Hello,

We supply technical colleges and robot clubs, which build our kits into their own courses and contest entries. For next year we need a small humanoid robot, driven by servos, that students can program, drop and mend. We expect to sell 500 a year.

It should have nineteen powered joints and run on 10.8 V. It has to walk, turn on the spot without dragging its feet, and stand on one leg for a few seconds. An unloaded joint should turn 60 degrees within 0.2 s. Standing on both feet, it should hold 100 g at the end of each hand with the arms stretched out.

Our carrying case takes a robot that stands upright with its arms down, within 360 mm high, 280 mm wide and 150 mm deep. Ready to walk, it may weigh 2 kg at most. One charge should give at least 10 minutes of walking. Students must be able to change the battery without tools, as we charge it outside the robot.

It will be used indoors on flat, hard floors, at 15 to 25 °C, and it will fall over often. Any damaged part should be replaceable in a college workshop with hand tools.

A switch on the robot must stop every joint, also while the computer's cable is plugged in. That cable ends in a 3.5 mm stereo plug and carries serial data at 5 V levels. Our gamepad's receiver has to be built in as well. It measures 24 x 16 x 6 mm, runs on 5 V and has a serial output on three wires.

Please tell us openly where you expect weak spots.

Kind regards

**Design reasoning**

**What one leg has to hold**

The hardest steady load in the brief is standing on one leg. With the trunk level, the robot's weight acts in its middle plane, and the hip roll axis of the standing leg lies 25.5 mm beside it. At the 2 kg limit that is 19.6 N x 0.0255 m = 0.50 N m. Hips set 10 mm further out would add 0.2 N m, so I keep them as close as the battery between the hip servos allows. The soles are 66 x 89 mm, with 14 mm between them.

To bring the weight over one ankle, the leg leans asin(25.5 / 141) = 10.4 degrees. Hip roll allows 20 degrees inward and ankle roll at least 32 degrees each way.

An arm stretched forward puts 0.98 N x 0.159 m on its shoulder, plus about 0.09 N m for its own weight, together 0.25 N m.

**Nineteen axes from one servo**

Five axes a leg would walk, but the feet would scuff in a turn. Six, with a hip yaw of 20 degrees in and 45 out, lift and turn the foot. Two legs take twelve axes, two arms of three take six, and the neck takes the last.

All use the same bought servo: 1.03 N m stalled, an estimated 0.45 N m for long, 350 degrees a second at 10.8 V. Stronger servos in the legs alone would bring a second set of horns, saddles and spares. The price of one type is that standing on one leg at 2 kg slightly exceeds the long-term torque, so it is a matter of seconds.

Shoulders, hips and ankles each need two crossed axes close together. A bracket between the servos would have to swing clear of the first one, which lengthens the limbs. I lay the servos side on side, turned 90 degrees, with a 2 mm saddle between them. The axes are then 19 + 2 = 21 mm apart.

**Two bearings where there is room**

A limb that hangs on the servo's horn alone bends the shaft. At the serration's root, 5.4 mm across with a 3 mm bore, 1.03 N m gives about 74 MPa, which is more than acetal's yield stress of about 65. So fourteen joints have a fork with 48 mm between its cheeks: one cheek is screwed to the horn, and the other turns on an acetal bush opposite.

Neck and shoulder pitch hang on their horn alone. An arm held out sideways with its load bends the shoulder's shaft with 0.98 N x 0.172 m + 1.9 N x 0.064 m = 0.29 N m, or about 21 MPa. That is a third of the yield stress and will do for lifting. In a fall, 0.91 N m / 0.172 m = 5 N on the hand reaches yield, so the shoulder needs a second bearing or a metal shaft before release.

**The hip's turn**

The hip yaw also hangs under the trunk on one horn, but it carries a whole leg. Here an acetal thrust ring round the horn slides under the trunk's floor. The tilting moment becomes a push on the ring's land and a pull on the centre screw: 1.03 N m / 14.5 mm = 71 N, about 5 MPa in the shaft.

The ring must not clamp the joint, nor leave it loose. A shim under it sets 0.05 to 0.1 mm of play, so the land bears after at most 0.4 degrees of tilt. Only a 0.5 mm shim is drawn; a graded set must be added.

**Folded sheet and small mouldings**

The frame needs many different brackets at 500 or 1,000 a year each, and students will bend some. Moulded limbs would need a large tool for every shape. Milled ones would cut most of a block away. I choose aluminium 5052-H32, laser cut, folded and anodised: 1.5 mm for frame and limbs, 1.0 mm for covers. Their inside bend radii equal the thickness, and flanges stop short of each other at corners. Self-clinching nuts give threads that the thin sheet cannot.

Small repeated pieces are moulded: 7,000 pivot bushes a year in acetal, and 3,000 cross saddles and 2,000 servo saddles in glass-filled nylon. The saddles leave a servo 0.2 mm of play, with a 0.5 mm lead-in. Lamp base and lens are red polycarbonate, and the lamp's cap is ABS.

**A trunk built round the battery**

Nine AAA NiMH cells give 10.8 V and need no cell balancing. As a block of 32 x 32 x 45 mm they stand between the hip servos. The battery tray boxes them in and ties the trunk's two sides together.

The chest cover is the battery's door. It slides onto two large-headed guide screws, and two thumb screws hold it. The pack's keyed plug lies right behind it, on a small board screwed to the tray, so that the plug's pull goes into the frame.

**Power and the stop**

Nineteen stalled servos would ask for 19 x 1.3 = 24.7 A. The pack's 0.3 ohm holds that to about 15 A, and a 15 A fuse sits next to its socket. Each servo port has its own 1.5 A resettable fuse.

A switch for the full current would be large. The rocker switch carries only the logic's 0.1 A, and the controller's power transistor opens with it. The computer's lines have series resistors, so the cable cannot keep the servos alive.

**Leads outside the frame**

Each servo has a three-core lead. Threading the limbs' leads inside the open brackets would put them in the joints' sweep, so they run mostly outside, with loops behind shoulders, hips and knees. A moulded guide at each shoulder lays nine cores flat under the passing arm bracket. Another at each ankle keeps the roll servo's lead clear of the shin. The legs' leads enter the trunk through one grommet between the hips, and the arms' leads come in at the back.

**Building and mending it**

Inlet board and trunk sides go onto the tray first. Then come the hip brackets, with ring and shim, and the legs. The legs' leads are drawn up and tied while top and back are open. Back, top, lamp and arms follow, and battery and chest come last.

Each fork slides over its servo, drops onto the horn's spigot and takes four screws and a bush with its own screw. A limb therefore comes off with a screwdriver, once its leads are unplugged and cut free of tape and ties; the saddles' bolts and nuts also need a small hex key and spanner.

**Check against the brief**

- Nineteen joints at 10.8 V: met.
- 60 degrees in 0.2 s, unloaded: met, 60 / 350 = 0.17 s.
- 100 g at each hand: met on torque, 0.25 N m against an estimated 0.45. The hands do not grip, so the weight has to be hung or tied on.
- One leg for a few seconds: 0.50 N m is under the 1.03 N m stall. Balance and motor heat are to be tested.
- Walking, and turning without dragging: the yaw range is there; the gait is to be tested.
- Size: met, about 323 mm high, 243 wide and 131 deep, lead loops included, against 360, 280 and 150.
- 2 kg: servos with horns and battery take 1.07 kg. I estimate 1.5 to 1.7 kg in all, to be weighed.
- 10 minutes of walking: 0.8 Ah / 4 A = 12 minutes. The current is an estimate, to be tested. At 25 °C the pack's heat allows it, 3.5 kJ against 4.
- Battery without tools: met.
- Stop with the cable in: provided by the circuit, to be tested.
- Cable and receiver: met, with a 3.5 mm socket on the back and the receiver beside it.
- Falls: missed at the shoulders until they are changed as above; the rest is to be tested.
- Hard floors: the grip of the bare aluminium soles isn't shown; it must be measured, or rubber added.
- Repair with hand tools: met if a soldering iron counts as one, since controller, switch, cable socket and lamp board have soldered wires. Spare brackets must come with their nuts pressed in, and a new hip yaw servo means setting the shim again with a feeler gauge.
- 500 a year: the processes suit it; the moulds are not costed.

Weak spots: there are no brakes, so the robot sinks down when it is switched off. With all servos working hard, at 6.4 A, the pack's heat ends the run after about 5 minutes in a room at 25 °C. A squat with level thighs takes up to 9.8 N x 0.078 m = 0.76 N m in each knee, so it cannot be held for long. On one leg it can take twice as much, which is more than the servo's stall torque, so motions on one leg must keep the knee within 0.45 / 19.6 = 0.023 m of the weight's line. The outside leads can snag in a fall and need covers over their loops, not drawn yet. The buyer must still say whether hung weights, a soldering iron and joints that go limp at the switch will do.

design.py (build123d, millimetres) builds the pieces and their assembly, and ends with product, the parts list, where each made piece names the folder of its shop programs. Its other words: bodies: what moves as one, the first standing still; joins: how the copies of a body hold; joints: a tree, each at 0 in the pose drawn; cables: drawn only; order: each copy with the way it comes from, and how far; show: about six seconds of the product at work; yearly: how many are made in a year; spec: the ratings, loads, sizes and flows of such a product; drives: what moves each axis; tools: tool points with their payload; balances: it walks, flies, swims or balances. Part 1 of 3:

FILE: design.py
from collections import defaultdict
from math import acos, asin, atan2, cos, degrees, hypot, radians, sin, tan

from build123d import *

# A 19-axis hobby humanoid. It faces -y; side +1 is its left. On a limb's pieces +x points outward.

# ---- Sheet and screws
T, PANEL_T = 1.5, 1.0        # aluminium sheet of frame and limbs, and of the covers; inside bend radii equal the thickness
BEND = 2 * T                 # a square bend, from the outer face to where the flat begins
M2_CLEAR, M2_THREAD, M2_PILOT, M3_CLEAR = 2.2, 2.0, 1.6, 3.2
CLINCH_HOLE, COUNTERSINK_D = 4.2, 4.5                # self-clinching nuts M2 and M3 and standoff M2.5; ISO 10642 M2
DRAFT, GRIP = 1.0, 0.04      # GRIP: by which a switch or a plug is wider than its seat
LEAD_IN = 0.5

# ---- Servo: z along the shaft from the middle of its fork, x from the shaft toward the tail
NOSE, TAIL, THICK = 11, 32, 19
LENGTH, OFFSET = NOSE + TAIL, (TAIL - NOSE) / 2
LEDGE, BOTTOM = 17, 19.5     # both screw faces; the bottom cover
CASE_X, CASE_Y = (-8.5, 29.5), 7.2                   # screw holes
CASE_HOLES = [(x, s * CASE_Y) for x in CASE_X for s in (-1, 1)]
LEAD_Z, GROMMET, GROMMET_HIGH = -14.5, 4.4, 1.9
FORK = 24                    # half the room between a fork's cheeks
SPLINE_TEETH, SPLINE_TIP, SPLINE_ROOT, SPLINE_END = 25, 3.0, 2.7, 21.3
PIVOT_D, PIVOT_END, CENTRE_DEPTH = 5.6, 22.5, 8      # boss under the pivot bush; depth of both M3 holes

# ---- Horns and saddles
HORN_D, HORN_DISC, HUB_D, HORN_HIGH = 20, 4.5, 8.6, 6
HORN_RECESS_D, HORN_RECESS = 7.5, 1.5
HORN_CIRCLE, CENTRE_HOLE, EYE, PIVOT_EYE = 8, 9.5, 10.5, 7
SPIGOT_D, SPIGOT_HIGH = 9.35, 0.9                    # centres a bracket on its horn
END_PLAY = 0.4               # between a fork and its pivot bush's flange
BUSH_FACE, BUSH_SEAT, BUSH_FLANGE_D = FORK + T + END_PLAY + 0.8, PIVOT_END + 1.3, 11.5
SADDLE_T, SADDLE_CHEEK, SADDLE_PLAY = 2, 4.7, 0.2     # SADDLE_PLAY: of a servo between the cheeks
RIBS, RIB_PITCH, RIB_HIGH = 7, 4.5, 0.6
CHEEK_FACE = LEDGE + 1.5     # the outside of a saddle's cheek
SADDLE_BOLT_X, SADDLE_BOLT_Y = 10, 12
SADDLE_NOSE = 1.8            # blend at both ends of an elbow's or knee's saddle
SEAT = THICK / 2 + SADDLE_T  # from a shaft to the back of its saddle
STACK = THICK + SADDLE_T     # between the two shafts of a crossed pair

# ---- Lead guides, on the tail screws of the pitch servos
CORE_D, POWER_D = 1.2, 2.4                           # a servo lead's core; 1.5 mm2 wire
FLAT_LEAD, BUNDLE = (3.8, 1.3), (3.7, 3.8)           # room for one lead of three cores, and for three leads on each other
CORNER, TAIL_EDGE = THICK / 2 - CASE_Y, TAIL - CASE_X[1]             # from a corner hole to the servo's side and to its tail
GUIDE_WALL, LEAD_BEND = 1.2, 3 * CORE_D              # LEAD_BEND: radius of a lead round a guide
ANKLE_LEAD, ANKLE_LIP = 5.5, 2.5                     # from an ankle guide's screw to its lead; its lip over the servo's tail
ROOF, ROOF_LONG, FENCE = 0.8, 17.5, 5                # a shoulder guide's roof over the leads, and the fence at its inner end

# ---- Links
SHOULDER_Y, SHOULDER_Z = -10.5, 68
ELBOW_OUT, UPPER_ARM = 13.5, 68
HAND_FRONT, HAND_TOP, HAND_TIP = -13.5, -19, -69
HIP_X, HIP_DROP, HIP_HALF = 36, 21, 15
YAW_X = 28
HIP_INNER, HIP_OUTER, HIP_ROLL = 16, 8, (-20, 35)    # from the yaw axis to both edges of the hip bracket's waist; the roll's range
RING_SHIM, RING_PLAY = 0.5, 0.1                      # shim under the thrust ring, and the play that it leaves under the trunk
RING_HIGH, RING_WEB = FORK - LEDGE - T - RING_SHIM - RING_PLAY, (2.5, 4)
RING_HUB, RING_LAND = (HORN_D / 2 + 0.15, 11.6), (13.5, 15.5)        # radii; the land runs outside the yaw servo's screws
RING_SCREW_R, RING_SCREW_ANGLE = 12.3, 162           # inboard, beyond the sweep of those screws
RING_SCREWS = [(RING_SCREW_R * cos(radians(a)), RING_SCREW_R * sin(radians(a))) for a in (-RING_SCREW_ANGLE, RING_SCREW_ANGLE)]
THIGH, KNEE_BACK, SHIN = 76, 16, 65
THIGH_FRONT, THIGH_WEB = -17, (-31, -55)
SHIN_FRONT, SHIN_WEB, SHIN_FLANGE = -36, (-5, -27), 12.5
SHIN_SCREWS = [(SHIN_FRONT + 7.5, sum(SHIN_WEB) / 2 + z) for z in (-6, 6)]       # their clinch nuts clear the ankle's roll servo and the flange's edges
ANKLE_HIGH = 46
SOLE_IN, SOLE_OUT, TOE, HEEL, RIM = -18.5, 47.5, -57, 32, 7
FOOT_SCREWS = [(1, -15), (1, 15), (19, 0)]           # clear of the shin's eye

# ---- Trunk: z from its underside, y from the hips' yaw axes
SIDE, TRUNK_HIGH, TRUNK_FRONT, TRUNK_BACK = 47.5, 88, -22, 28
FLOOR_FRONT, FLOOR_IN, FLANGE_IN = -42, 8, 35.5
FRAME_X = 40.5                                       # screws of top and back
TOP_SCREW_Y, BACK_SCREW_Z = (-15, 18.5), (10, 70.5)
CHEST = [(-22, 88.5), (-44, 67.5), (-53, 35.5), (-46, 1.5)]      # outer corners of the three panels, y and z
CHEST_PLAY = 0.2                                     # on each side of the trunk
GUIDE_AT, GUIDE_D, THUMB_AT = (-27, 48), 7, (11, 8.5)            # the chest slides onto two DIN 921 M2.5 heads, and two thumb screws hold it
STRAP_HALF, STRAP_END, STRAP_TIP, STRAP_FLARE = 7, 18, 5, 20     # the chest's straps to the thumb screws
GUARD_T, GUARD_TIP, GUARD_V, GUARD_RISE = 0.8, 25, 34, 30        # tip down the top panel; half angle of the V; slope of the ridge
GUARD_SCREWS = [(17.5, 15), (17.5, 3)]
BATTERY_W, BATTERY_H, BATTERY_BACK = 32, 45, -12     # three by three AAA cells, upright
PAD_SIZE, PAD_T, PAD_SQUEEZE, PAD_Y = (26, 16, 2), 5, 1.6, -30   # foam over the battery
TRAY_SCREWS = [(s * x, y) for s in (-1, 1) for x, y in ((13, 10.5), (19, 18.5))]
LOOM_SLOT = (24, 9)                                  # grommet of the legs' leads, between the yaw axes
NECK_Y = -5
INLET_W, INLET_H, INLET_FUSE = 54, 21, (0, 5)        # board with the battery's socket and the main fuse, on top of the tray
INLET_SCREWS, OUTLET_X = [(-7.5, -4), (7.5, -4)], 19.5

# ---- Back
BOARD_W, BOARD_H, BOARD_T, BOARD_Z, STANDOFF = 58, 56, 1.6, 34, 6
BOARD_HOLES = [(x, y) for x in (-25, 25) for y in (-24, 24)]
PORT_X, PORT_PITCH, PORT_ROWS, PIN_PITCH = 23, 3.81, 10, 2.54
POWER_PADS, POWER_PITCH = (-15, 23.5), 6             # where the supply pair is soldered in
PANEL_PORT, RECEIVER_PORT, PH_PITCH = (14.5, 23.5), (-8, 15.5), 2    # JST PH sockets
COVER_HALF, COVER_BACK, COVER_Z, COVER_SCREW_Z = 35.5, 62, (3, 69), (21, 53)
SWITCH_AT, CLIP_DROP, CLIP_BORE = (22, 77.5), 7, 4.8
LINK_AT, LINK_THREAD = (-28, SWITCH_AT[1]), 6        # 3.5 mm stereo socket for the PC's serial cable
RECEIVER_AT, RECEIVER_SIZE, RECEIVER_LEAD_X = (-5, 81), (24, 16, 6), 12.5
BACK_WINDOW_X = 30.5
OVER_BOARD, SIGNAL_WINDOW = BOARD_Z + BOARD_H / 2 + 3.5, (43, 6.5)                     # where the wires of switch and link socket pass the back plate
POWER_WAY, POWER_SLOT = (POWER_PADS[0], BOARD_Z + POWER_PADS[1]), (11.4, 5.4)          # grommet that grips the supply pair before its pads

# ---- Lamp: z from the neck horn's face, y from the neck's axis
LAMP_Y, LAMP_WALL, SEAM, DECK = -8, T, 2.2, 11.7
BASE_OUTSIDE = [(-4.3, 22, 23), (-2, 28, 25.5), (0.3, 31.1, 26.6), (SEAM, 32, 27)]             # z, half width, half depth
BASE_INSIDE = [(-4.3 + LAMP_WALL, 21.5, 22.2), (-1, 26.6, 24.1), (0.8, 29.4, 25.1), (SEAM, 30.3, 25.4)]
LENS_OUTSIDE = [(SEAM, 32, 27), (6, 30.8, 26.1), (9.5, 28, 24.1), (DECK, 24.5, 22)]
LENS_INSIDE = [(SEAM, 30.4, 25.5), (5.6, 29.3, 24.7), (8.5, 26.9, 23), (DECK - LAMP_WALL, 24, 21.2)]
CAP_SCREW_X = 21
LAMP_BOARD_W, LAMP_BOARD_H, LAMP_BOARD_T = 39, 11, 1.0                        # stands upright in two ribs
LAMP_BOARD_Y, LAMP_BOARD_Z, LAMP_RIB_X, LAMP_RIB_T, LAMP_NOTCH = -16.5, 4.5, 11, 1.4, 2
LED_X, LED_Y, LAMP_PAD_Y, LAMP_PAD_PITCH = (5, 16), 1.1, -3, 3.6

POSE = {-1: {"shoulder pitch": -6, "shoulder roll": 12.5, "elbow": 10, "hip yaw": 8, "hip roll": 13, "hip pitch": -3},
        1: {"shoulder pitch": -2, "shoulder roll": 20.5, "elbow": 10, "hip yaw": 8, "hip roll": 11, "hip pitch": 5}}
TRUNK_Z = 210.5

X, Y, Z = Vector(1, 0, 0), Vector(0, 1, 0), Vector(0, 0, 1)
ON_FLOOR = (Align.CENTER, Align.CENTER, Align.MIN)
HANGING = (Align.CENTER, Align.CENTER, Align.MAX)


# ---------------------------------------------------------------- Sketch and sheet helpers
def eye(x, y, r):
    """A round end about this centre; a negative radius is a hollow."""
    return x, y, 0, r


def outline(*marks):
    """A face from its corners, counter-clockwise: (x, y), (x, y, corner radius) or an eye."""
    marks = [(Vector(*m[:2]), *m[2:], 0, 0)[:3] for m in marks]
    runs = []
    for (a, _, ra), (b, _, rb) in zip(marks, marks[1:] + marks[:1]):
        angle = atan2((b - a).Y, (b - a).X) - asin((rb - ra) / (b - a).length)
        right = Vector(sin(angle), -cos(angle))
        runs.append([a + right * ra, b + right * rb, Vector(cos(angle), sin(angle))])
    edges = []
    for before, after, (_, corner, round_end) in zip(runs[-1:] + runs, runs, marks):
        if corner:
            setback = corner * tan(radians(before[2].get_angle(after[2])) / 2)
            before[1], after[0] = before[1] - before[2] * setback, after[0] + after[2] * setback
        if corner or round_end:
            edges.append(Edge.make_tangent_arc(before[1], before[2], after[0]))
    return Face(Wire(edges + [Edge.make_line(a, b) for a, b, _ in runs]))


def fold(start, end, first, second, t=T, r=None):
    """A bend about the line start-end; first and second point from that line to the two flats that it joins."""
    start, end, r = Vector(start), Vector(end), r or t
    section = Face(Wire.make_polygon([start + first * r, end + first * r, end + first * (r + t), start + first * (r + t)]))
    return Solid.revolve(section, first.get_angle(second), Axis(start, first.cross(second)))


def horn_points(turn=0):
    return [(HORN_CIRCLE * cos(radians(a + turn)), HORN_CIRCLE * sin(radians(a + turn))) for a in range(0, 360, 90)]


def horn_holes(at=(0, 0), turn=0):
    """Servo horn face: four M2 on a 16 circle round a clearance for the centre screw."""
    with BuildSketch() as holes:
        with Locations(at):
            Circle(CENTRE_HOLE / 2)
            with Locations(*horn_points(turn)):
                Circle(M2_CLEAR / 2)
    return holes.sketch


def round_holes(points, d=M2_CLEAR):
    with BuildSketch() as holes:
        with Locations(*points):
            Circle(d / 2)
    return holes.sketch


def fork_bends(x0, x1, z, outer, gap=0):
    """Both bends of a fork whose cheeks face y: two sighting slots in each, and a gap in its middle."""
    middle = (x0 + x1) / 2
    cuts = [x0, x0 + 2.6, x0 + 3.8, *([middle - gap / 2, middle + gap / 2] if gap else []), x1 - 3.8, x1 - 2.6, x1]
    return [fold((a, s * (FORK - T), z), (b, s * (FORK - T), z), outer, Y * s) for s in (-1, 1) for a, b in zip(cuts[::2], cuts[1::2])]


def joint_holes(r, at=(0, 0)):
    """A large eye is screwed to a horn; a small one runs on a pivot bush."""
    return horn_holes(at) if r == EYE else round_holes([at], CENTRE_HOLE)


def channel(front, top, bottom, window, inner_cheek, outer_cheek, half=FORK):
    """A front web with its window, folded back into two cheeks that face x."""
    with BuildPart() as part:
        with BuildSketch(Plane.XZ.offset(-front)):
            with Locations((0, (top + bottom) / 2)):
                Rectangle(2 * (half - T), top - bottom)
            add(window, mode=Mode.SUBTRACT)
        extrude(amount=-T)
        add([fold((s * (half - T), front + BEND, top), (s * (half - T), front + BEND, bottom), -Y, X * s) for s in (-1, 1)])
        for x, cheek in ((-half - T, inner_cheek), (half, outer_cheek)):
            with BuildSketch(Plane.YZ.offset(x)):
                add(cheek)
            extrude(amount=T)
    return part.part


CHEEK_PLANES = Plane.XZ.offset(FORK), Plane.XZ.offset(-FORK - T)


# ---------------------------------------------------------------- Limb brackets
def make_upper_arm():
    inner, outer, base = -4.5, 20.5, SEAT - UPPER_ARM
    with BuildPart() as part:
        with BuildSketch(Plane.XY.offset(base)):
            with Locations(((inner + outer) / 2, 0)):
                Rectangle(outer - inner, 2 * (FORK - T))
            add(round_holes([(x, s * SADDLE_BOLT_Y) for x in (ELBOW_OUT - SADDLE_BOLT_X, ELBOW_OUT) for s in (-1, 1)]), mode=Mode.SUBTRACT)
        extrude(amount=T)
        add(fork_bends(inner, outer, base + BEND, -Z))
        with BuildSketch(*CHEEK_PLANES):
            add(outline((inner, base + BEND), (outer, base + BEND), (outer, -30.5, 3), (10.5, -21.5, 3), eye(0, 0, EYE),
                        (-15.7, 3, 8), (-15.7, -11.5, 7), (-1.5, -28.5, 4), (1.2, -40, 10), (inner, -49.5, 6)))
            add(outline((5.2, -13.3, 2.5), (-9.5, -6.8, 2), (-9.5, -11.8, 2), (0.7, -23.5, 2), (5.2, -23.5, 2)), mode=Mode.SUBTRACT)
            add(outline((6.5, -28.4, 2.5), (6.5, -49, 2), (14.2, -49, 2), (14.2, -30, 3)), mode=Mode.SUBTRACT)
            add(horn_holes(), mode=Mode.SUBTRACT)
        extrude(amount=T)
    return part.part


def hand_cheek(r):
    edge = HAND_FRONT + BEND
    with BuildSketch() as cheek:
        add(outline((edge, HAND_TOP), (edge, HAND_TIP), (1, HAND_TIP, 4), (EYE, HAND_TOP, 20), eye(0, 0, r)))
        add(outline((-6, -22, 2), (-6, -38, 2), (1.5, -38, 2), (4.3, -22, 2)), mode=Mode.SUBTRACT)
        add(outline((-6, -43, 2), (-6, -62, 1.5), (-2.5, -62, 1.5), (0.7, -43, 2)), mode=Mode.SUBTRACT)
        add(joint_holes(r), mode=Mode.SUBTRACT)
    return cheek.sketch


def make_left_hand():
    window = outline((-19, -24.5, 4), (-19, -62, 4), (19, -62, 4), (19, -24.5, 4))
    return channel(HAND_FRONT, HAND_TOP, HAND_TIP, window, hand_cheek(PIVOT_EYE), hand_cheek(EYE))


def make_right_hand():
    return mirror(make_left_hand(), about=Plane.YZ)


HIP_SCREW_ANGLES = (-45, 0, 90, 135)


def make_hip_bracket():
    """The left leg's. Its open front cheek is screwed to the horn; its rear cheek runs on the pivot bush."""
    def on_horn(angle):
        return -OFFSET + HORN_CIRCLE * cos(radians(angle)), -HIP_DROP + HORN_CIRCLE * sin(radians(angle))

    flat, yaw, roll = FORK - T, YAW_X - HIP_X, (-OFFSET, -HIP_DROP)
    half = [(yaw - HIP_INNER, -15, 3), (-HIP_HALF, -20, 2), (-HIP_HALF, -flat), (HIP_HALF, -flat), (HIP_HALF, -20, 1),
            (9, -20, 1), (7, -18, 1), (yaw + HIP_OUTER, -18, 1.2)]
    with BuildPart() as part:
        with BuildSketch():                                          # waisted for the roll servo's tail
            add(outline(*half, *[(x, -y, *r) for x, y, *r in half[::-1]]))
            add([horn_holes((yaw, 0), 45), round_holes([(yaw + x, y) for x, y in RING_SCREWS])], mode=Mode.SUBTRACT)
        extrude(amount=-T)
        add(fork_bends(-HIP_HALF, HIP_HALF, -BEND, Z))
        with BuildSketch(CHEEK_PLANES[0]):
            add(outline((HIP_HALF, -BEND), (-HIP_HALF, -BEND), (-HIP_HALF, -10, 2), eye(*on_horn(135), 2.6),
                        eye(*roll, -CENTRE_HOLE / 2), eye(*on_horn(-45), 2.6), (HIP_HALF, -8.5, 3)))
            add(round_holes([on_horn(a) for a in (*HIP_SCREW_ANGLES, 45)]), mode=Mode.SUBTRACT)
        extrude(amount=T)
        with BuildSketch(CHEEK_PLANES[1]):                           # a closed eye
            add(outline((HIP_HALF, -BEND), (-HIP_HALF, -BEND), (-HIP_HALF, -8.5, 3), eye(*roll, PIVOT_EYE + 0.5), (HIP_HALF, -8.5, 3)))
            add(joint_holes(PIVOT_EYE, roll), mode=Mode.SUBTRACT)
        extrude(amount=T)
    return part.part


def make_right_hip_bracket():
    return mirror(make_hip_bracket(), about=Plane.YZ)


KNEE_SADDLE_Y = KNEE_BACK - OFFSET
TAB_Y, TAB_IN, TAB_Z = (KNEE_SADDLE_Y - 3.5, KNEE_SADDLE_Y + 15), 6.5, SEAT - THIGH        # tabs on the knee's saddle


def thigh_cheek(r):
    edge, (top, bottom), root = THIGH_FRONT + BEND, THIGH_WEB, TAB_Z + BEND
    with BuildSketch() as cheek:
        add(outline((edge, top), (edge, bottom), (TAB_Y[0], bottom - 4, 2), (TAB_Y[0], root), (TAB_Y[1], root), (TAB_Y[1], -50, 12), eye(0, 0, r)))
        add(outline((-3, -15, 2), (-8.5, -34, 4), (-8.5, -51, 3), (14.5, -54, 3), (4, -15, 2)), mode=Mode.SUBTRACT)
        add(joint_holes(r), mode=Mode.SUBTRACT)
    return cheek.sketch


def make_left_thigh():
    y0, y1 = TAB_Y
    window = outline((-17.7, -36, 3), (-17.7, -49.5, 3), (17.7, -49.5, 3), (17.7, -36, 3))
    with BuildPart() as part:
        add(channel(THIGH_FRONT, *THIGH_WEB, window, thigh_cheek(EYE), thigh_cheek(PIVOT_EYE)))
        add([fold((s * (FORK - T), y0, TAB_Z + BEND), (s * (FORK - T), y1, TAB_Z + BEND), X * s, -Z) for s in (-1, 1)])
        with BuildSketch(Plane.XY.offset(TAB_Z)):
            add(outline((FORK - T, y0), (FORK - T, y1), (TAB_IN, y1, 2), (TAB_IN, y0, 2)))
            add(round_holes([(SADDLE_BOLT_X, KNEE_SADDLE_Y + y) for y in (0, SADDLE_BOLT_Y)]), mode=Mode.SUBTRACT)
            mirror(about=Plane.YZ)
        extrude(amount=T)
    return part.part


def make_right_thigh():
    return mirror(make_left_thigh(), about=Plane.YZ)


def shin_cheek(r):
    edge, (top, bottom), ankle = SHIN_FRONT + T, SHIN_WEB, (-KNEE_BACK, -SHIN)
    with BuildPart() as part:
        with BuildSketch():
            add(outline((edge, top, 1.5), (edge, bottom, 3), (-25, -42, 12), eye(*ankle, r), eye(0, 0, r)))
            add(outline((-23, -16, 4), (-23, -27, 8), (-14, -47, 2), (-7, -19, 4)), mode=Mode.SUBTRACT)
            add([joint_holes(r), joint_holes(r, ankle), round_holes(SHIN_SCREWS)], mode=Mode.SUBTRACT)
        extrude(amount=T)
    return part.part


def make_shin_horn_cheek():
    return shin_cheek(EYE)


def make_shin_pivot_cheek():
    return shin_cheek(PIVOT_EYE)


def make_shin_web():
    """Its flanges lie between the shin's cheeks, with two screws through each."""
    (top, bottom), middle = SHIN_WEB, sum(SHIN_WEB) / 2
    root, edge = SHIN_FRONT + BEND, SHIN_FRONT + SHIN_FLANGE
    window = outline(eye(-13.5, middle, 4.5), eye(13.5, middle, 4.5))
    with BuildSketch() as flange:
        add(outline((root, top), (root, bottom), (edge, bottom, 2), (edge, top, 2)))
        add(round_holes(SHIN_SCREWS, CLINCH_HOLE), mode=Mode.SUBTRACT)
    return channel(SHIN_FRONT, top, bottom, window, flange.sketch, flange.sketch, FORK - T)


def make_ankle_bracket():
    inner, outer, base = -5.5, 24.5, T - ANKLE_HIGH
    with BuildPart() as part:
        with BuildSketch(Plane.XY.offset(base)):
            with Locations(((inner + outer) / 2, 0)):
                Rectangle(outer - inner, 2 * (FORK - T))
            add(round_holes(FOOT_SCREWS, CLINCH_HOLE), mode=Mode.SUBTRACT)
        extrude(amount=T)
        add(fork_bends(inner, outer, base + BEND, -Z, gap=9))
        with BuildSketch(*CHEEK_PLANES):
            add(outline((inner, base + BEND), (outer, base + BEND), (outer, -25.5, 14), (16.3, -5.6, 25), eye(0, 0, EYE),
                        (-0.2, -24.7, 10), (-0.2, -31.5, 10), (inner, -40, 2)))
            add(outline((9.9, -7.4, 2.5), (1.6, -10.6, 2.5), (6.4, -23.7, 8), (6.4, -38, 2), (18.4, -38, 3), (18.4, -25.3, 10)), mode=Mode.SUBTRACT)
            add(horn_holes(), mode=Mode.SUBTRACT)
        extrude(amount=T)
    return part.part


def make_left_sole():
    inner, outer = SOLE_IN + BEND, SOLE_OUT - BEND
    with BuildPart() as part:
        with BuildSketch():
            add(outline((inner, TOE), (outer, TOE), (outer, HEEL), (inner, HEEL)))
            add(outline((-5, -28.5, 1.5), (-5, -44, 1.5), (35, -44, 1), (17.5, -28.5, 3)), mode=Mode.SUBTRACT)
        extrude(amount=T)
        with Locations(Plane((0, 0, 0), x_dir=X, z_dir=-Z)), Locations(*FOOT_SCREWS):
            CounterSinkHole(M2_CLEAR / 2, COUNTERSINK_D / 2, counter_sink_angle=90)
        add([fold((x, TOE, BEND), (x, HEEL, BEND), -Z, way) for x, way in ((inner, -X), (outer, X))])
        with BuildSketch(Plane.YZ.offset(SOLE_OUT - T)):
            add(outline((TOE, BEND), (HEEL, BEND), (HEEL, RIM, 2), (TOE, RIM, 2)))
        extrude(amount=T)
        with BuildSketch(Plane.YZ.offset(SOLE_IN)):
            add(outline((TOE, BEND), (HEEL, BEND), (HEEL, RIM, 2), (TOE + 13, 15, 6), (TOE, RIM + 1, 2)))
        extrude(amount=T)
    return part.part


def make_right_sole():
    return mirror(make_left_sole(), about=Plane.YZ)


# ---------------------------------------------------------------- Trunk
YAW_HOLES = [(YAW_X + y, -x) for x, y in CASE_HOLES]
NECK_HOLES = [(y, NECK_Y + x) for x, y in CASE_HOLES]


def make_left_side():
    """Side wall with the floor for its hip servo and flanges for top and back"""
    wall, top, back = SIDE - BEND, TRUNK_HIGH - T, TRUNK_BACK - BEND
    ends, rear = back - T, (BEND + T, top - BEND - T)
    with BuildPart() as part:
        with BuildSketch(Plane.YZ.offset(SIDE - T)):
            add(outline((FLOOR_FRONT, BEND), (back, BEND), (back, top - BEND), (TRUNK_FRONT, top - BEND), (TRUNK_FRONT, 56, 2), (FLOOR_FRONT, 52, 4)))
            add(horn_holes((SHOULDER_Y, SHOULDER_Z), 45), mode=Mode.SUBTRACT)
            add(round_holes([GUIDE_AT, THUMB_AT], CLINCH_HOLE), mode=Mode.SUBTRACT)
            add(outline((-18, 16, 5), (17, 16, 5), (17, 50, 5), (-18, 50, 5)), mode=Mode.SUBTRACT)
        extrude(amount=T)
        add([fold((wall, FLOOR_FRONT, BEND), (wall, ends, BEND), X, -Z),
             fold((wall, TRUNK_FRONT + 2, top - BEND), (wall, ends, top - BEND), X, Z),
             fold((wall, back, rear[0]), (wall, back, rear[1]), X, Y)])
        with BuildSketch():
            add(outline((wall, FLOOR_FRONT), (wall, ends), (FLOOR_IN, ends, 2), (FLOOR_IN, FLOOR_FRONT, 2)))
            SlotOverall(LOOM_SLOT[0] + 2.4, LOOM_SLOT[1] + 2.4, mode=Mode.SUBTRACT)
            add(round_holes(YAW_HOLES + TRAY_SCREWS[2:]), mode=Mode.SUBTRACT)
            add(round_holes([(YAW_X, 0)], CENTRE_HOLE), mode=Mode.SUBTRACT)
        extrude(amount=T)
        with BuildSketch(Plane.XY.offset(top - T)):
            add(outline((wall, TRUNK_FRONT + 2), (wall, ends), (FLANGE_IN, ends, 2), (FLANGE_IN, TRUNK_FRONT + 2, 2)))
            add(round_holes([(FRAME_X, y) for y in TOP_SCREW_Y], CLINCH_HOLE), mode=Mode.SUBTRACT)
        extrude(amount=T)
        with BuildSketch(Plane.XZ.offset(-TRUNK_BACK)):
            add(outline((wall, rear[0]), (wall, rear[1]), (FLANGE_IN, rear[1], 2), (FLANGE_IN, rear[0], 2)))
            add(round_holes([(FRAME_X, z) for z in BACK_SCREW_Z + COVER_SCREW_Z], CLINCH_HOLE), mode=Mode.SUBTRACT)
        extrude(amount=T)
    return part.part


def make_right_side():
    return mirror(make_left_side(), about=Plane.YZ)


def make_top_plate():
    half, front = SIDE - 0.5, TRUNK_FRONT + 1
    with BuildPart() as part:
        with BuildSketch():
            add(outline((-half, front, 1.5), (half, front, 1.5), (half, TRUNK_BACK, 1.5), (-half, TRUNK_BACK, 1.5)))
            window = outline((16, -14, 3), (35, -14, 3), (35, 3, 3), (30, 13, 3), (16, 13, 3))
            add([window, window.mirror(Plane.YZ)], mode=Mode.SUBTRACT)
            add(round_holes(NECK_HOLES + [(s * FRAME_X, y) for s in (-1, 1) for y in TOP_SCREW_Y]), mode=Mode.SUBTRACT)
            add(round_holes([(0, NECK_Y)], CENTRE_HOLE), mode=Mode.SUBTRACT)
        extrude(amount=T)
    return part.part


TRAY_TOP = T + BATTERY_H + PAD_T - PAD_SQUEEZE


def make_battery_tray():
    """Ties the two floors together, boxes the battery in behind the chest and carries the inlet board"""
    half, wall, high = BATTERY_W / 2 + 0.4, BATTERY_BACK, 36
    flat, foot, head = half - T, T + BEND, TRAY_TOP - T
    front, rear, plate = PAD_Y - 10, PAD_Y + 10, YAW_X - THICK / 2 - 0.5
    edge = [(flat, wall + BEND), (flat, -6, 1), (plate, -3, 3), (plate, 12, 1), (24, 12, 2), (24, 23.5, 2)]
    with BuildPart() as part:
        with BuildSketch(Plane.XZ.offset(-wall - T)):
            add(outline((-flat, foot), (flat, foot), (flat, high), (-flat, high)))
        extrude(amount=T)
        add([fold((-flat, wall + BEND, foot), (flat, wall + BEND, foot), -Y, -Z),
             *[fold((s * flat, wall - T, 10), (s * flat, wall - T, high), Y, X * s) for s in (-1, 1)],
             *[fold((s * flat, front, head), (s * flat, rear, head), X * s, Z) for s in (-1, 1)]])
        with BuildSketch(Plane.XY.offset(T)):
            add(outline(*edge, *[(-x, *rest) for x, *rest in edge[::-1]]))
            SlotOverall(*LOOM_SLOT, mode=Mode.SUBTRACT)
            add(round_holes(TRAY_SCREWS, CLINCH_HOLE), mode=Mode.SUBTRACT)
        extrude(amount=T)
        with BuildSketch(Plane.YZ.offset(half), Plane.YZ.offset(-half - T)):
            add(outline((wall - T, 10), (wall - T, high), (rear, high, 2), (rear, head), (front, head), (front, 30, 4), (rear - 2, 10, 4)))
        extrude(amount=T)
        with BuildSketch(Plane.XY.offset(TRAY_TOP)):
            add(outline((flat, front), (flat, rear), (2, rear, 2), (2, front, 2)))
            add(round_holes([(x, PAD_Y + y) for x, y in INLET_SCREWS], CLINCH_HOLE), mode=Mode.SUBTRACT)
            mirror(about=Plane.YZ)
        extrude(amount=T)
    return part.part


def make_battery_pad():
    with BuildPart() as part:
        with BuildSketch():
            RectangleRounded(*PAD_SIZE)
        extrude(amount=PAD_T)
    return part.part


def chest_panel(k):
    """The outer face of panel k, from the top: origin at its upper corner, y up the slope, z outward."""
    a, b = (Vector(0, *p) for p in CHEST[k:k + 2])
    return Plane(a, x_dir=X, z_dir=X.cross(a - b)), (a - b).length


GUARD_PLANE = chest_panel(0)[0].location * Pos(0, -GUARD_TIP)


def make_chest():
    """Also the battery's door: it slides off forward once the thumb screws are out."""
    t, bend, inside = PANEL_T, 2 * PANEL_T, SIDE + CHEST_PLAY
    (upper, a), (middle, b), (lower, c) = (chest_panel(k) for k in range(3))
    back1, back2 = (bend * tan(radians(p.z_dir.get_angle(middle.z_dir)) / 2) for p in (upper, lower))
    half, flat, neck = inside - 0.2, inside - t, inside - 2 * t
    with BuildPart() as part:
        with BuildSketch(upper):
            add(outline((half, 0, 1), (-half, 0, 1), (-half, back1 - a + t, 1), (-neck, back1 - a + t), (-neck, back1 - a),
                        (neck, back1 - a), (neck, back1 - a + t), (half, back1 - a + t, 1)))
            add(round_holes([(s * x, y - GUARD_TIP) for s in (-1, 1) for x, y in GUARD_SCREWS], 2.7), mode=Mode.SUBTRACT)
        extrude(amount=-t)
        with BuildSketch(middle):
            add(outline((-flat, -back1), (-flat, back2 - b), (flat, back2 - b), (flat, -back1)))
        extrude(amount=-t)
        with BuildSketch(lower):
            add(outline((neck, -back2), (-neck, -back2), (-neck, -back2 - t), (-half, -back2 - t, 1), (-half, -c, 3), (-18, -c, 3), (-14, 2 - c, 3),
                        (14, 2 - c, 3), (18, -c, 3), (half, -c, 3), (half, -back2 - t, 1), (neck, -back2 - t)))
            with Locations((-42, 3.5 - c), (42, 3.5 - c)):
                SlotOverall(3.4, 1.4, mode=Mode.SUBTRACT)
        extrude(amount=-t)
        at = middle.from_local_coords
        add([fold(at((-neck, y, -bend)), at((neck, y, -bend)), middle.z_dir, p.z_dir, t) for y, p in ((-back1, upper), (back2 - b, lower))])
        root = [at((0, y, -bend)) for y in (-back1 - t, back2 - b + t)]
        add([fold(root[0] + X * s * flat, root[1] + X * s * flat, middle.z_dir, X * s, t) for s in (-1, 1)])
        low, high = THUMB_AT[1] - STRAP_HALF, THUMB_AT[1] + STRAP_HALF
        with BuildSketch(Plane.YZ.offset(inside), Plane.YZ.offset(-inside - t)):     # cheeks with their straps and guide slots
            ends = [at((0, y, -bend)) for y in (0, -b - 2)]
            rear, slot = TRUNK_FRONT - 0.5, GUIDE_D / 2 + 0.15
            add(outline((ends[0].Y, ends[0].Z), (ends[1].Y, ends[1].Z), (CHEST[3][0] + 0.5, low, 2), (STRAP_END, low), (STRAP_END, high), (rear, high, 5),
                        (rear, GUIDE_AT[1] - slot, 1.5), eye(*GUIDE_AT, -slot), (rear, GUIDE_AT[1] + slot, 1.5), (rear, CHEST[0][1] - 1, 1)))
            add(round_holes([THUMB_AT], 3.4), mode=Mode.SUBTRACT)
        extrude(amount=t)
        for s in (-1, 1):                                            # flared tips lead the straps over the trunk
            centre, flare = Vector(s * (inside + bend), STRAP_END, THUMB_AT[1]), radians(STRAP_FLARE)
            inward, along = Vector(-s * cos(flare), sin(flare)), Vector(s * sin(flare), cos(flare))
            add(fold(centre - Z * STRAP_HALF, centre + Z * STRAP_HALF, X * -s, inward, t))
            with BuildSketch(Plane(centre + inward * t, x_dir=along, z_dir=inward)):
                add(outline((0, -STRAP_HALF), (STRAP_TIP, -STRAP_HALF, 2), (STRAP_TIP, STRAP_HALF, 2), (0, STRAP_HALF)))
            extrude(amount=t)
    return part.part


def guard_lines():
    """Directions of the guard's foot and ridge, and the normal of the facet between them."""
    foot, ridge = Vector(sin(radians(GUARD_V)), cos(radians(GUARD_V))), Vector(0, cos(radians(GUARD_RISE)), sin(radians(GUARD_RISE)))
    return foot, ridge, foot.cross(ridge).normalized()


GUARD_R, GUARD_NOSE_HOLE, GUARD_HOLE_D = 2.4, 9.5, 2.5


def make_face_guard():
    """A V-shaped prow under the lamp, on two ears. Its origin is its tip on the chest."""
    t = GUARD_T
    foot, ridge, normal = guard_lines()
    crest = X.cross(ridge)
    ridge_axis = crest * (-GUARD_R / normal.dot(crest))
    ear_axis = (Z + normal) * (2 * t / (1 + normal.Z))
    r0, r1 = (ridge_axis + ridge * s for s in (2, 17.5))
    e0, e1 = (ear_axis + foot * s for s in (11, 25.5))
    facet = Plane((0, 0, 0), x_dir=ridge, z_dir=normal)

    def on_facet(p):
        return tuple(facet.to_local_coords(p))[:2]

    with BuildPart() as part:
        with BuildSketch(facet):
            add(outline(*map(on_facet, (r0, e0, e1, r1))))
            add(round_holes([(14.8, -6.1)], GUARD_HOLE_D), mode=Mode.SUBTRACT)
        extrude(amount=t)
        add(fold(e0, e1, -Z, -normal, t))
        with BuildSketch():
            (x, high), (_, low) = GUARD_SCREWS
            add(outline((e1.X, e1.Y), (e0.X, e0.Y), eye(x, low, 2.8), eye(x + 1, (high + low) / 2, -3), eye(x, high, 2.8)))
            add(round_holes(GUARD_SCREWS, 2.7), mode=Mode.SUBTRACT)
        extrude(amount=t)
        mirror(about=Plane.YZ)
        add(fold(r0, r1, normal, Vector(-normal.X, normal.Y, normal.Z), t, GUARD_R))
        with BuildSketch(Plane(ridge_axis + ridge * GUARD_NOSE_HOLE, z_dir=crest)):
            Circle(GUARD_HOLE_D / 2)
        extrude(amount=GUARD_R + 2 * t, mode=Mode.SUBTRACT)
    return part.part


def make_back_plate():
    half, high = SIDE - 0.5, TRUNK_HIGH + 4
    with BuildPart() as part:
        with BuildSketch():
            add(outline((-half, 0, 3), (half, 0, 3), (half, high, 2), (-half, high, 2)))
            with Locations((-36, high), (36, high)):
                RectangleRounded(5, 4, 1, mode=Mode.SUBTRACT)
            with Locations((-BACK_WINDOW_X, BOARD_Z - 3.5), (BACK_WINDOW_X, BOARD_Z - 3.5)):     # cable ways
                RectangleRounded(8, 32, 2, mode=Mode.SUBTRACT)
            with Locations((0, OVER_BOARD)):                         # passes the panel's plug
                RectangleRounded(*SIGNAL_WINDOW, 2, mode=Mode.SUBTRACT)
            with Locations(POWER_WAY):                               # for the supply pair's grommet
                SlotOverall(*POWER_SLOT, mode=Mode.SUBTRACT)
            add(round_holes([LINK_AT], LINK_THREAD + 0.2), mode=Mode.SUBTRACT)
            with Locations(SWITCH_AT):                               # 19 x 12.7 rocker switch
                Rectangle(19 - GRIP, 12.7, mode=Mode.SUBTRACT)
            add(round_holes([(s * FRAME_X, z) for s in (-1, 1) for z in BACK_SCREW_Z + COVER_SCREW_Z], 2.4), mode=Mode.SUBTRACT)
            add(round_holes([(x, BOARD_Z + y) for x, y in BOARD_HOLES], CLINCH_HOLE), mode=Mode.SUBTRACT)
        extrude(amount=PANEL_T)
    return part.part


def make_back_cover():
    """A vented pan over the controller, with notches for the leads of arms and receiver"""
    t, bend = PANEL_T, 2 * PANEL_T
    flat, (low, high), seat = COVER_HALF - bend, COVER_Z, TRUNK_BACK + t
    z0, z1, root = low + bend, high - bend, COVER_BACK - bend
    f0, f1 = COVER_SCREW_Z[0] - 5, COVER_SCREW_Z[1] + 5
    with BuildPart() as part:
        with BuildSketch(Plane.XZ.offset(-COVER_BACK)):
            add(outline((-flat, z0), (flat, z0), (flat, z1), (-flat, z1)))
            with Locations((0, BOARD_Z)), GridLocations(0, 7, 1, 6):
                SlotOverall(34, 3, mode=Mode.SUBTRACT)
        extrude(amount=t)
        add([*[fold((s * flat, root, z0 + t), (s * flat, root, z1 - t), Y, X * s, t) for s in (-1, 1)],
             *[fold((t - flat, root, z), (flat - t, root, z), Y, way, t) for z, way in ((z0, -Z), (z1, Z))],
             *[fold((s * (COVER_HALF + t), seat + bend, f0), (s * (COVER_HALF + t), seat + bend, f1), -Y, X * -s, t) for s in (-1, 1)]])
        with BuildSketch(Plane.YZ.offset(COVER_HALF - t), Plane.YZ.offset(-COVER_HALF)):
            add(outline((root, z0 + t), (root, z1 - t), (root - 8, z1 - t, 2), (root - 8, f1, 2), (seat + bend, f1), (seat + bend, z0 + t, 1)))
        extrude(amount=t)
        with BuildSketch(Plane.XY.offset(low), Plane.XY.offset(high - t)):
            add(outline((flat - t, root), (t - flat, root), (t - flat, seat + 0.5, 2), (flat - t, seat + 0.5, 2)))
        extrude(amount=t)
        with BuildSketch(Plane.XY.offset(high - t)), Locations((RECEIVER_LEAD_X, seat)):
            RectangleRounded(7, 13, 2)
        extrude(amount=t, mode=Mode.SUBTRACT)
        with BuildSketch(Plane.XZ.offset(-seat - t)):
            add(outline((COVER_HALF + t, f0), (SIDE - 0.5, f0, 2), (SIDE - 0.5, f1, 2), (COVER_HALF + t, f1)))
            add(round_holes([(FRAME_X, z) for z in COVER_SCREW_Z], 2.4), mode=Mode.SUBTRACT)
            mirror(about=Plane.YZ)
        extrude(amount=t)
    return part.part


# ---------------------------------------------------------------- Mouldings
def make_thrust_ring():
    """Screwed to the hip bracket on its shim, round the yaw horn; the trunk's floor slides on its land"""
    # The leg's tilting moment passes as a push on the land and a pull on the centre screw: 1.03 N m over 14.5 mm is 71 N, 5 MPa in the servo's shaft.
    # Outboard the land overhangs the bracket by 6.5: 15 MPa in the ring, and 12 N on each of its two screws.
    (bore, hub), (inner, outer), (under, over) = RING_HUB, RING_LAND, RING_WEB
    lean = over * tan(radians(DRAFT))
    with BuildPart() as part:
        with BuildSketch(Plane.XZ):
            add(outline((bore, over), (bore + lean, 0.4), (bore + lean + 0.4, 0), (hub - lean, 0), (hub, under, 0.4), (inner, under, 0.4), (inner + lean, 0),
                        (outer - lean, 0), (outer, over), (outer, RING_HIGH, 0.3), (inner, RING_HIGH, 0.3), (inner, over, 0.3)))
        revolve(axis=Axis.Z)
        with Locations(*RING_SCREWS):
            Cone(1.7, 1.7 + lean, over, align=ON_FLOOR)
            Hole(M2_PILOT / 2)
        with Locations(Pos(HIP_X - YAW_X - OFFSET, 0, -HIP_DROP - RING_SHIM) * Rot(0, -HIP_ROLL[1], 0)):     # room for the roll servo at the end of its range
            Box(2 * LENGTH, 4 * outer, THICK + 0.8, mode=Mode.SUBTRACT)
    return part.part


def make_ring_shim():
    """Sets the thrust ring's play to 0.05 to 0.1 by feeler gauge, with the centre screw tight"""
    # The land bears after 0.4 degrees of tilt at most, before the shaft has used up the 0.6 degrees of its own bush.
    with BuildPart() as part:
        with BuildSketch() as plan:
            Circle(RING_LAND[1])
            Circle(RING_HUB[0], mode=Mode.SUBTRACT)
            with Locations((HIP_OUTER, 0)):
                Rectangle(RING_LAND[1], 2 * RING_LAND[1], align=(Align.MIN, Align.CENTER), mode=Mode.SUBTRACT)
            fillet(plan.vertices().group_by(Axis.X)[-1], 1)
            add(round_holes(RING_SCREWS), mode=Mode.SUBTRACT)
        extrude(amount=RING_SHIM)
    return part.part


FENCE_X, FENCE_Z = TAIL_EDGE + CORE_D + ROOF + FENCE, CORE_D / 2 - LEAD_BEND - ROOF_LONG
ROOF_LEAN = 0.16             # its draft


def shoulder_channel(wall):
    """From the side, all that lies within a wall of an arm's leads: round the servo's corner, along its tail, and off to the rear."""
    off, centre = CORE_D / 2 + wall, TAIL_EDGE + CORE_D / 2
    return outline((-LENGTH, -LENGTH), (LENGTH, -LENGTH), (LENGTH, FENCE_Z + wall), eye(centre + ROOF_LEAN + LEAD_BEND, -ROOF_LONG, off - LEAD_BEND),
                   eye(centre - LEAD_BEND, 0, LEAD_BEND + off), (-LENGTH, LEAD_BEND + off))


def shoulder_screw_room():
    with BuildPart() as part:
        with Locations(*[(CORNER, s * (CASE_Y - CORNER + THICK), T) for s in (-1, 1)]):
            Box(LENGTH, 2 * THICK, THICK, align=(Align.MAX, Align.CENTER, Align.MIN))
    return part.part


def make_shoulder_guide():
    """Lays an arm's nine cores flat on the pitch servo's tail, under a roof that the upper arm's cheek passes at 0.4"""
    # Its fence turns them to the rear, 6 mm inboard of that cheek at the end of its range.
    high, half, ears = LEAD_BEND + CORE_D / 2 + ROOF, 1.5 * BUNDLE[0], [(0, -CASE_Y), (0, CASE_Y)]
    with BuildPart() as part:
        with BuildSketch(Plane.XZ) as side:
            add(outline((TAIL_EDGE + 0.2, FENCE_Z), (FENCE_X, FENCE_Z), (FENCE_X, high), (0, high), (0, 0), (TAIL_EDGE, 0)))
            add(shoulder_channel(ROOF), mode=Mode.INTERSECT)
        extrude(amount=THICK / 2, both=True)
        with BuildSketch(Plane.YZ):                                  # two rails, which narrow toward the fence
            add(outline((half + 0.25, FENCE_Z), (half + GUIDE_WALL, FENCE_Z), (THICK / 2, 0), (THICK / 2, high), (half, high)))
            mirror(about=Plane.YZ)
        extrude(amount=FENCE_X, mode=Mode.INTERSECT)
        with BuildSketch(Plane.XZ):                                  # the roof between them
            add(side.sketch_local)
            add(shoulder_channel(0), mode=Mode.SUBTRACT)
        extrude(amount=half + GUIDE_WALL / 2, both=True)
        add(shoulder_screw_room(), mode=Mode.SUBTRACT)
        extrude(round_holes(ears, 2 * CORNER), amount=T)
        extrude(round_holes(ears), amount=T, mode=Mode.SUBTRACT)
    return part.part


def ankle_channel(wall):
    """The room of the ankle roll's lead under its guide, grown by a wall."""
    half, high = FLAT_LEAD[0] / 2 + wall, CORE_D + wall
    return outline((-ANKLE_LEAD - half, 0), (-ANKLE_LEAD + half, 0), (-ANKLE_LEAD + half, high, 0.4 + wall / 2), (-ANKLE_LEAD - half, high, 0.4 + wall / 2))


def make_ankle_guide():
    """Clamps the ankle roll's lead on the pitch servo, below the sweep of the shin's cheek; its lip lies on the servo's tail"""
    tail = TAIL_EDGE + 0.1
    with BuildPart() as part:
        with BuildSketch(Plane.XZ):
            add(outline((-ANKLE_LEAD, 0), (tail, 0), (tail, -ANKLE_LIP), (tail + GUIDE_WALL, -ANKLE_LIP), (tail + GUIDE_WALL, T, 1), (-ANKLE_LEAD, T)))
            add(ankle_channel(GUIDE_WALL))
            add(ankle_channel(0), mode=Mode.SUBTRACT)
        extrude(amount=CORNER, both=True)
        Hole(M2_CLEAR / 2)
    return part.part


def make_pivot_bush():
    """Goes through a fork's eye onto the servo's boss; the eye turns on it. Its flange lies at z = 0."""
    barrel, bore, flange = (CENTRE_HOLE - 0.25) / 2, PIVOT_D / 2 + 0.06, FORK + T + END_PLAY - BUSH_FACE
    seat, socket, end = BUSH_SEAT - BUSH_FACE, PIVOT_END + 0.2 - BUSH_FACE, BOTTOM - BUSH_FACE
    with BuildPart() as part:
        with BuildSketch(Plane.XZ):
            add(outline((3.65, 0), (3.65, seat), (M3_CLEAR / 2, seat), (M3_CLEAR / 2, socket), (bore, socket), (bore + 0.03, end), (barrel - 0.45, end),
                        (barrel - 0.05, end + 0.4), (barrel, flange), (BUSH_FLANGE_D / 2, flange), (BUSH_FLANGE_D / 2, 0)))
        revolve(axis=Axis.Z)
    return part.part


SADDLE_SCREW_Z = SEAT - CASE_Y - SADDLE_T / 2
SADDLE_SCREW_Y = CASE_X[1] - OFFSET


def saddle_cheeks():
    """Two ribbed cheeks under the plate, which take a servo between its screw faces, flush with their ends."""
    inside, mouth = LEDGE + SADDLE_PLAY / 2, -SADDLE_T / 2 - SADDLE_CHEEK
    with BuildPart() as part:
        with BuildSketch(Plane.XY.offset(-SADDLE_T / 2)):
            with Locations(((inside + CHEEK_FACE) / 2, 0)):
                Rectangle(CHEEK_FACE - inside, LENGTH)
            with Locations((CHEEK_FACE, 0)), GridLocations(0, RIB_PITCH, 1, RIBS):
                Rectangle(2 * RIB_HIGH, 2)
            mirror(about=Plane.YZ)
        extrude(amount=-SADDLE_CHEEK, taper=DRAFT / 2)
        with BuildSketch(Plane.XZ):                                  # lead-in
            add(outline((inside + LEAD_IN, mouth), (inside, mouth + LEAD_IN), (-inside, mouth + LEAD_IN), (-inside - LEAD_IN, mouth)))
        extrude(amount=LENGTH, both=True, mode=Mode.SUBTRACT)
        with BuildSketch(Plane.YZ):
            add(round_holes([(s * SADDLE_SCREW_Y, -SADDLE_SCREW_Z) for s in (-1, 1)]))
        extrude(amount=FORK, both=True, mode=Mode.SUBTRACT)
    return part.part


def saddle_plan():
    with BuildSketch() as plan:
        Rectangle(2 * CHEEK_FACE, LENGTH)
        with GridLocations(0, RIB_PITCH, 1, RIBS):
            Rectangle(2 * (CHEEK_FACE + RIB_HIGH), 2)
    return plan.sketch


SADDLE_BOLTS = [(x * SADDLE_BOLT_X, y * SADDLE_BOLT_Y) for x in (-1, 0, 1) for y in (-1, 0, 1) if x or y]


def make_servo_saddle():
    with BuildPart() as part:
        extrude(saddle_plan(), amount=SADDLE_T / 2, both=True)
        fillet(part.edges().group_by(Axis.Z)[-1].filter_by(Axis.X).group_by(SortBy.LENGTH)[-1], SADDLE_NOSE)
        add(saddle_cheeks())
        with Locations(Plane((0, 0, -SADDLE_T / 2), z_dir=-Z, x_dir=X)), Locations(*SADDLE_BOLTS):
            CounterSinkHole(M2_CLEAR / 2, COUNTERSINK_D / 2, counter_sink_angle=90)
    return part.part


def make_cross_saddle():
    """Lies between the two servos of a crossed pair"""
    with BuildPart() as part:
        with BuildSketch():
            add(saddle_plan())
            add(saddle_plan(), rotation=90)
            with PolarLocations(LENGTH / 2, 4):                      # room for the horns
                Rectangle(LENGTH - 2 * (CHEEK_FACE + RIB_HIGH), 2 * LEDGE - 3, mode=Mode.SUBTRACT)
            RectangleRounded(22, 22, 4, mode=Mode.SUBTRACT)
        extrude(amount=SADDLE_T / 2, both=True)
        add(saddle_cheeks())
        add(saddle_cheeks(), rotation=(180, 0, 90))
    return part.part


def oval_body(rows):
    with BuildPart() as part:
        for z, a, b in rows:
            with BuildSketch(Plane.XY.offset(z)), Locations((0, LAMP_Y)):
                Ellipse(a, b)
        loft()
    return part.part


CAP_SCREWS = [(-CAP_SCREW_X, LAMP_Y), (CAP_SCREW_X, LAMP_Y)]
HORN_ROOM_D, LAMP_LEAD_W = HORN_D + 1, 6


def lamp_notch(reach):
    """The way out for the lamp's lead, in the rim at the back"""
    with BuildPart() as part:
        with BuildSketch(Plane.XZ.offset(4 - LAMP_Y - BASE_OUTSIDE[-1][2])), Locations((0, SEAM)):
            Trapezoid(LAMP_LEAD_W, 4.4, 85, rotation=180)
        extrude(amount=-4 - reach)
    return part.part

def make_lamp_base():
    floor = BASE_INSIDE[0][0] - 0.5
    with BuildPart() as part:
        add(oval_body(BASE_OUTSIDE))
        add(oval_body(BASE_INSIDE), mode=Mode.SUBTRACT)
        with BuildSketch(Plane.XY.offset(floor)):                    # seat over the neck's horn
            Circle(HORN_ROOM_D / 2 + LAMP_WALL + 0.1)
        extrude(amount=LAMP_WALL - floor, taper=DRAFT)
        with BuildSketch():
            Circle(HORN_ROOM_D / 2)
        extrude(amount=-6, taper=-DRAFT, mode=Mode.SUBTRACT)
        with Locations(*[(x, y, DECK - LAMP_WALL) for x, y in CAP_SCREWS]):          # bosses
            Cone(2.1, 1.9, DECK - LAMP_WALL - floor, align=HANGING)
            Cone(M2_PILOT / 2 - 0.08, M2_PILOT / 2 + 0.02, 7, align=HANGING, mode=Mode.SUBTRACT)
        slot = LAMP_BOARD_Y - LAMP_BOARD_T / 2
        with BuildSketch(Plane.XY.offset(floor)), Locations((-LAMP_RIB_X, slot), (LAMP_RIB_X, slot)):
            Rectangle(LAMP_RIB_T, 5.5)
        extrude(amount=7 - floor, taper=DRAFT / 2)
        with BuildSketch(Plane.XY.offset(LAMP_BOARD_Z - LAMP_BOARD_H / 2 + LAMP_NOTCH)), Locations((-LAMP_RIB_X, slot), (LAMP_RIB_X, slot)):
            Rectangle(2 * LAMP_RIB_T, LAMP_BOARD_T + 0.15)
        extrude(amount=7, taper=-DRAFT / 2, mode=Mode.SUBTRACT)
        extrude(horn_holes(turn=45), amount=LAMP_WALL, mode=Mode.SUBTRACT)
        add(lamp_notch(4), mode=Mode.SUBTRACT)
    return part.part


def make_lamp_lens():
    with BuildPart() as part:
        add(oval_body(LENS_OUTSIDE))
        add(oval_body(LENS_INSIDE), mode=Mode.SUBTRACT)
        with BuildSketch(Plane.XY.offset(DECK)):
            add(round_holes(CAP_SCREWS))
        extrude(amount=-LAMP_WALL, mode=Mode.SUBTRACT)
    return part.part


CAP_RIM, CAP_HALF, CAP_CROWN = 1.2, (24, 19.5), (17.5, 15.5)
CAP_FLANK_X, CAP_FLANK_DEEP = 16.5, 0.4              # where the sunk flanks round the screws begin
CROWN_PLANE = Plane(Pos(0, 0, 3.3) * Rot(4.5, 0, 0))


def cap_crown(foot, inset):
    with BuildPart() as part:
        with BuildSketch(Plane.XY.offset(foot)):
            Ellipse(CAP_HALF[0] - 1 - inset, CAP_HALF[1] - 1 - inset)
        with BuildSketch(CROWN_PLANE.offset(-1.5 * inset)):
            Ellipse(CAP_CROWN[0] - inset, CAP_CROWN[1] - inset)
        loft()
    return part.part


def make_lamp_cap():
    """A rim, and a crown that rises toward the back and has an oval dish and two sunk flanks. Its origin is its middle on the lens."""
    with BuildPart() as part:
        with BuildSketch():
            Ellipse(*CAP_HALF)
        extrude(amount=CAP_RIM)
        fillet(part.edges().group_by(Axis.Z)[-1], 0.6)
        add(cap_crown(CAP_RIM, 0))
        with Locations(*[(s * (CAP_FLANK_X + CAP_HALF[0]), 0, CAP_RIM) for s in (-1, 1)]):
            Box(2 * CAP_HALF[0], 2 * CAP_HALF[1], 5, align=ON_FLOOR, mode=Mode.SUBTRACT)
        add(Pos(0, 0, -CAP_FLANK_DEEP) * cap_crown(CAP_RIM, 0))
        add(cap_crown(0, CAP_RIM), mode=Mode.SUBTRACT)
        with BuildSketch(CROWN_PLANE):
            Ellipse(CAP_CROWN[0] - 1.5, CAP_CROWN[1] - 1.5)
        with BuildSketch(CROWN_PLANE.offset(-0.6)):
            Ellipse(CAP_CROWN[0] - 3, CAP_CROWN[1] - 3)
        loft(mode=Mode.SUBTRACT)
        with Locations(*[(x, 0, 0) for x, _ in CAP_SCREWS]):
            Cylinder(2.3, CAP_RIM + 0.2, align=ON_FLOOR)
            Cylinder(M2_CLEAR / 2, 5, align=ON_FLOOR, mode=Mode.SUBTRACT)
            with Locations((0, 0, CAP_RIM + 0.2)):
                Cylinder(2.1, 4, align=ON_FLOOR, mode=Mode.SUBTRACT)
    return part.part


# ---------------------------------------------------------------- Boards
def lamp_board_corners():
    w, h, notch = LAMP_BOARD_W / 2, LAMP_BOARD_H / 2, LAMP_RIB_T / 2 + 0.15
    notches = [(s * LAMP_RIB_X + x, y - h) for s in (-1, 1) for x, y in ((-notch, 0), (-notch, LAMP_NOTCH), (notch, LAMP_NOTCH), (notch, 0))]
    return [(-w, -h), *notches, (w, -h), (w, h), (-w, h)]


PORTS = [(s * PORT_X, (row - (PORT_ROWS - 1) / 2) * PORT_PITCH) for s in (-1, 1) for row in range(PORT_ROWS)]


def make_controller():
    with BuildPart() as part:
        with BuildSketch():
            Rectangle(BOARD_W, BOARD_H)
            add(round_holes(BOARD_HOLES, 2.7), mode=Mode.SUBTRACT)
            with Locations(POWER_PADS), GridLocations(POWER_PITCH, 0, 2, 1):
                Circle(2.15 / 2, mode=Mode.SUBTRACT)
        extrude(amount=BOARD_T)
    return part.part


def make_inlet_board():
    with BuildPart() as part:
        with BuildSketch():
            Rectangle(INLET_W, INLET_H)
            add(round_holes(INLET_SCREWS, 2.7), mode=Mode.SUBTRACT)
            for k in (-1, 1):                                        # the legs of both XT30 sockets
                legs = [(XT30_PORT - INLET_W / 2, k * XT30_PITCH / 2), (OUTLET_X + k * XT30_PITCH / 2, INLET_H / 2 - XT30_OUTLET)]
                add(round_holes(legs, 1.9), mode=Mode.SUBTRACT)
        extrude(amount=BOARD_T)
    return part.part


def make_lamp_board():
    with BuildPart() as part:
        with BuildSketch():
            add(outline(*lamp_board_corners()))
        extrude(amount=LAMP_BOARD_T)
    return part.part


# ---------------------------------------------------------------- Bought parts
JOURNAL_D, JOURNAL_END, TOP_CASE, BOTTOM_CASE = 6, 12, 10, -12


def make_servo_case():
    with BuildPart() as part:
        with BuildSketch(Plane.XY.offset(-LEDGE)), Locations((OFFSET, 0)):
            RectangleRounded(LENGTH, THICK, 1)
        extrude(amount=2 * LEDGE)
        chamfer(part.edges().group_by(Axis.Z)[-1], 0.9)
        with Locations((OFFSET, 0, -LEDGE)):                         # bottom cover, between the screw ledges
            Box(LENGTH, 9, BOTTOM - LEDGE, align=HANGING)
        chamfer(part.edges().group_by(Axis.Z)[0], 1.5)
        with BuildSketch(Plane.XY.offset(TOP_CASE), Plane.XY.offset(BOTTOM_CASE)), Locations((OFFSET, 0)):     # seams
            Rectangle(LENGTH + 1, THICK + 1)
            Rectangle(LENGTH - 0.8, THICK - 0.8, mode=Mode.SUBTRACT)
        extrude(amount=0.5, mode=Mode.SUBTRACT)
        with Locations((19, 0, LEDGE)):                              # label recess
            Box(15, 9, 0.6, mode=Mode.SUBTRACT)
        with Locations((-NOSE, 0, LEAD_Z)):                          # grommet
            Box(2 * GROMMET_HIGH, GROMMET, GROMMET)
        with Locations((0, 0, LEDGE)):
            Cylinder(4.5, 0.8, align=ON_FLOOR)
        with Locations((0, 0, JOURNAL_END)):
            Cylinder(JOURNAL_D / 2 + 0.03, 8, align=ON_FLOOR, mode=Mode.SUBTRACT)
        with Locations((0, 0, -PIVOT_END)):
            Cylinder(PIVOT_D / 2, PIVOT_END - BOTTOM, align=ON_FLOOR)
            Cylinder(1.5, CENTRE_DEPTH, align=ON_FLOOR, mode=Mode.SUBTRACT)
        with BuildSketch(Plane.XY.offset(LEDGE - 6), Plane.XY.offset(-LEDGE)):
            add(round_holes(CASE_HOLES, M2_THREAD))
        extrude(amount=6, mode=Mode.SUBTRACT)
    return part.part


def serration(play=0.0):
    """The servo's 6 mm output serration."""
    radii = [SPLINE_TIP + play, SPLINE_ROOT + play] * SPLINE_TEETH
    return outline(*[(r * cos(radians(k * 180 / SPLINE_TEETH)), r * sin(radians(k * 180 / SPLINE_TEETH))) for k, r in enumerate(radii)])


def make_servo_output():
    with BuildPart() as part:
        with Locations((0, 0, JOURNAL_END)):
            Cylinder(JOURNAL_D / 2, FORK - HORN_HIGH - JOURNAL_END, align=ON_FLOOR)
        with BuildSketch(Plane.XY.offset(SPLINE_END)):
            add(serration())
        extrude(amount=FORK - HORN_HIGH - SPLINE_END)
        with BuildSketch(Plane.XZ):                                  # lead-in
            add(outline((SPLINE_ROOT - 0.1, SPLINE_END), (SPLINE_TIP + 0.1, SPLINE_END - LEAD_IN), (SPLINE_TIP + 0.1, SPLINE_END)))
        revolve(axis=Axis.Z, mode=Mode.SUBTRACT)
        with Locations((0, 0, SPLINE_END)):
            Cylinder(1.5, CENTRE_DEPTH, align=HANGING, mode=Mode.SUBTRACT)
    return part.part


def make_horn():
    """The servo's own horn. It goes on with the servo powered at the axis's zero and its notch on the bracket's line; the controller trims the rest."""
    lean, spigot, recess = HORN_DISC * tan(radians(DRAFT)), SPIGOT_D / 2, HORN_RECESS_D / 2
    with BuildPart() as part:
        with BuildSketch(Plane.XZ):
            add(outline((recess, SPIGOT_HIGH), (recess, -HORN_RECESS, 0.2), (M3_CLEAR / 2, -HORN_RECESS), (M3_CLEAR / 2, -HORN_HIGH),
                        (HUB_D / 2, -HORN_HIGH, 0.3), (HUB_D / 2, -HORN_DISC, 0.5), (HORN_D / 2 - lean, -HORN_DISC, 0.9), (HORN_D / 2, 0),
                        (spigot, 0), (spigot, SPIGOT_HIGH - 0.3), (spigot - 0.3, SPIGOT_HIGH)))
        revolve(axis=Axis.Z)
        with PolarLocations(HORN_CIRCLE, 8):
            Hole(M2_PILOT / 2)
        with Locations((HORN_D / 2, 0)):                             # index notch
            Hole(0.4)
        with BuildSketch(Plane.XY.offset(-HORN_DISC)), PolarLocations(7.1, 8, 22.5):         # cored out between the holes
            SlotOverall(3.4, 2)
        extrude(amount=HORN_DISC - 1.8, mode=Mode.SUBTRACT)
        with BuildSketch(Plane.XY.offset(SPLINE_END - FORK)):
            add(serration(0.02))
        extrude(amount=-HORN_HIGH, mode=Mode.SUBTRACT)
    return part.part


def make_screw(d, length, head_d, head_h):
    """A round head with a cross recess."""
    with BuildPart() as part:
        Cylinder(head_d / 2, head_h, align=ON_FLOOR)
        chamfer(part.edges().sort_by(Axis.Z)[-1], 0.35 * head_h)
        Cylinder(d / 2, length, align=HANGING)
        with Locations((0, 0, head_h)), PolarLocations(0, 2, angular_range=180):
            Box(0.55 * head_d, 0.22 * d, 1.2 * head_h, mode=Mode.SUBTRACT)
    return part.part


def make_guide_screw():
    """DIN 921 M2.5x4: the head seats on the wall round the clinch hole, and its rim carries the chest's cheek"""
    with BuildPart() as part:
        Cylinder(GUIDE_D / 2, 1.5, align=ON_FLOOR)
        chamfer(part.edges().sort_by(Axis.Z)[-1], 0.2)
        Cylinder(1.25, 4, align=HANGING)
        with Locations((0, 0, 1.5)):
            Box(GUIDE_D, 0.6, 0.75, align=HANGING, mode=Mode.SUBTRACT)
    return part.part


def make_thumb_screw():
    """DIN 653 M3x6"""
    with BuildPart() as part:
        with BuildSketch():
            Circle(6)
            with PolarLocations(6, 30):
                Circle(0.3, mode=Mode.SUBTRACT)
        extrude(amount=2.5)
        Cylinder(1.5, 6, align=HANGING)
    return part.part


def make_guide_spacer():
    with BuildPart() as part:
        Cylinder(2, CHEEK_FACE - LEDGE, align=ON_FLOOR)
        Hole(M2_CLEAR / 2)
    return part.part
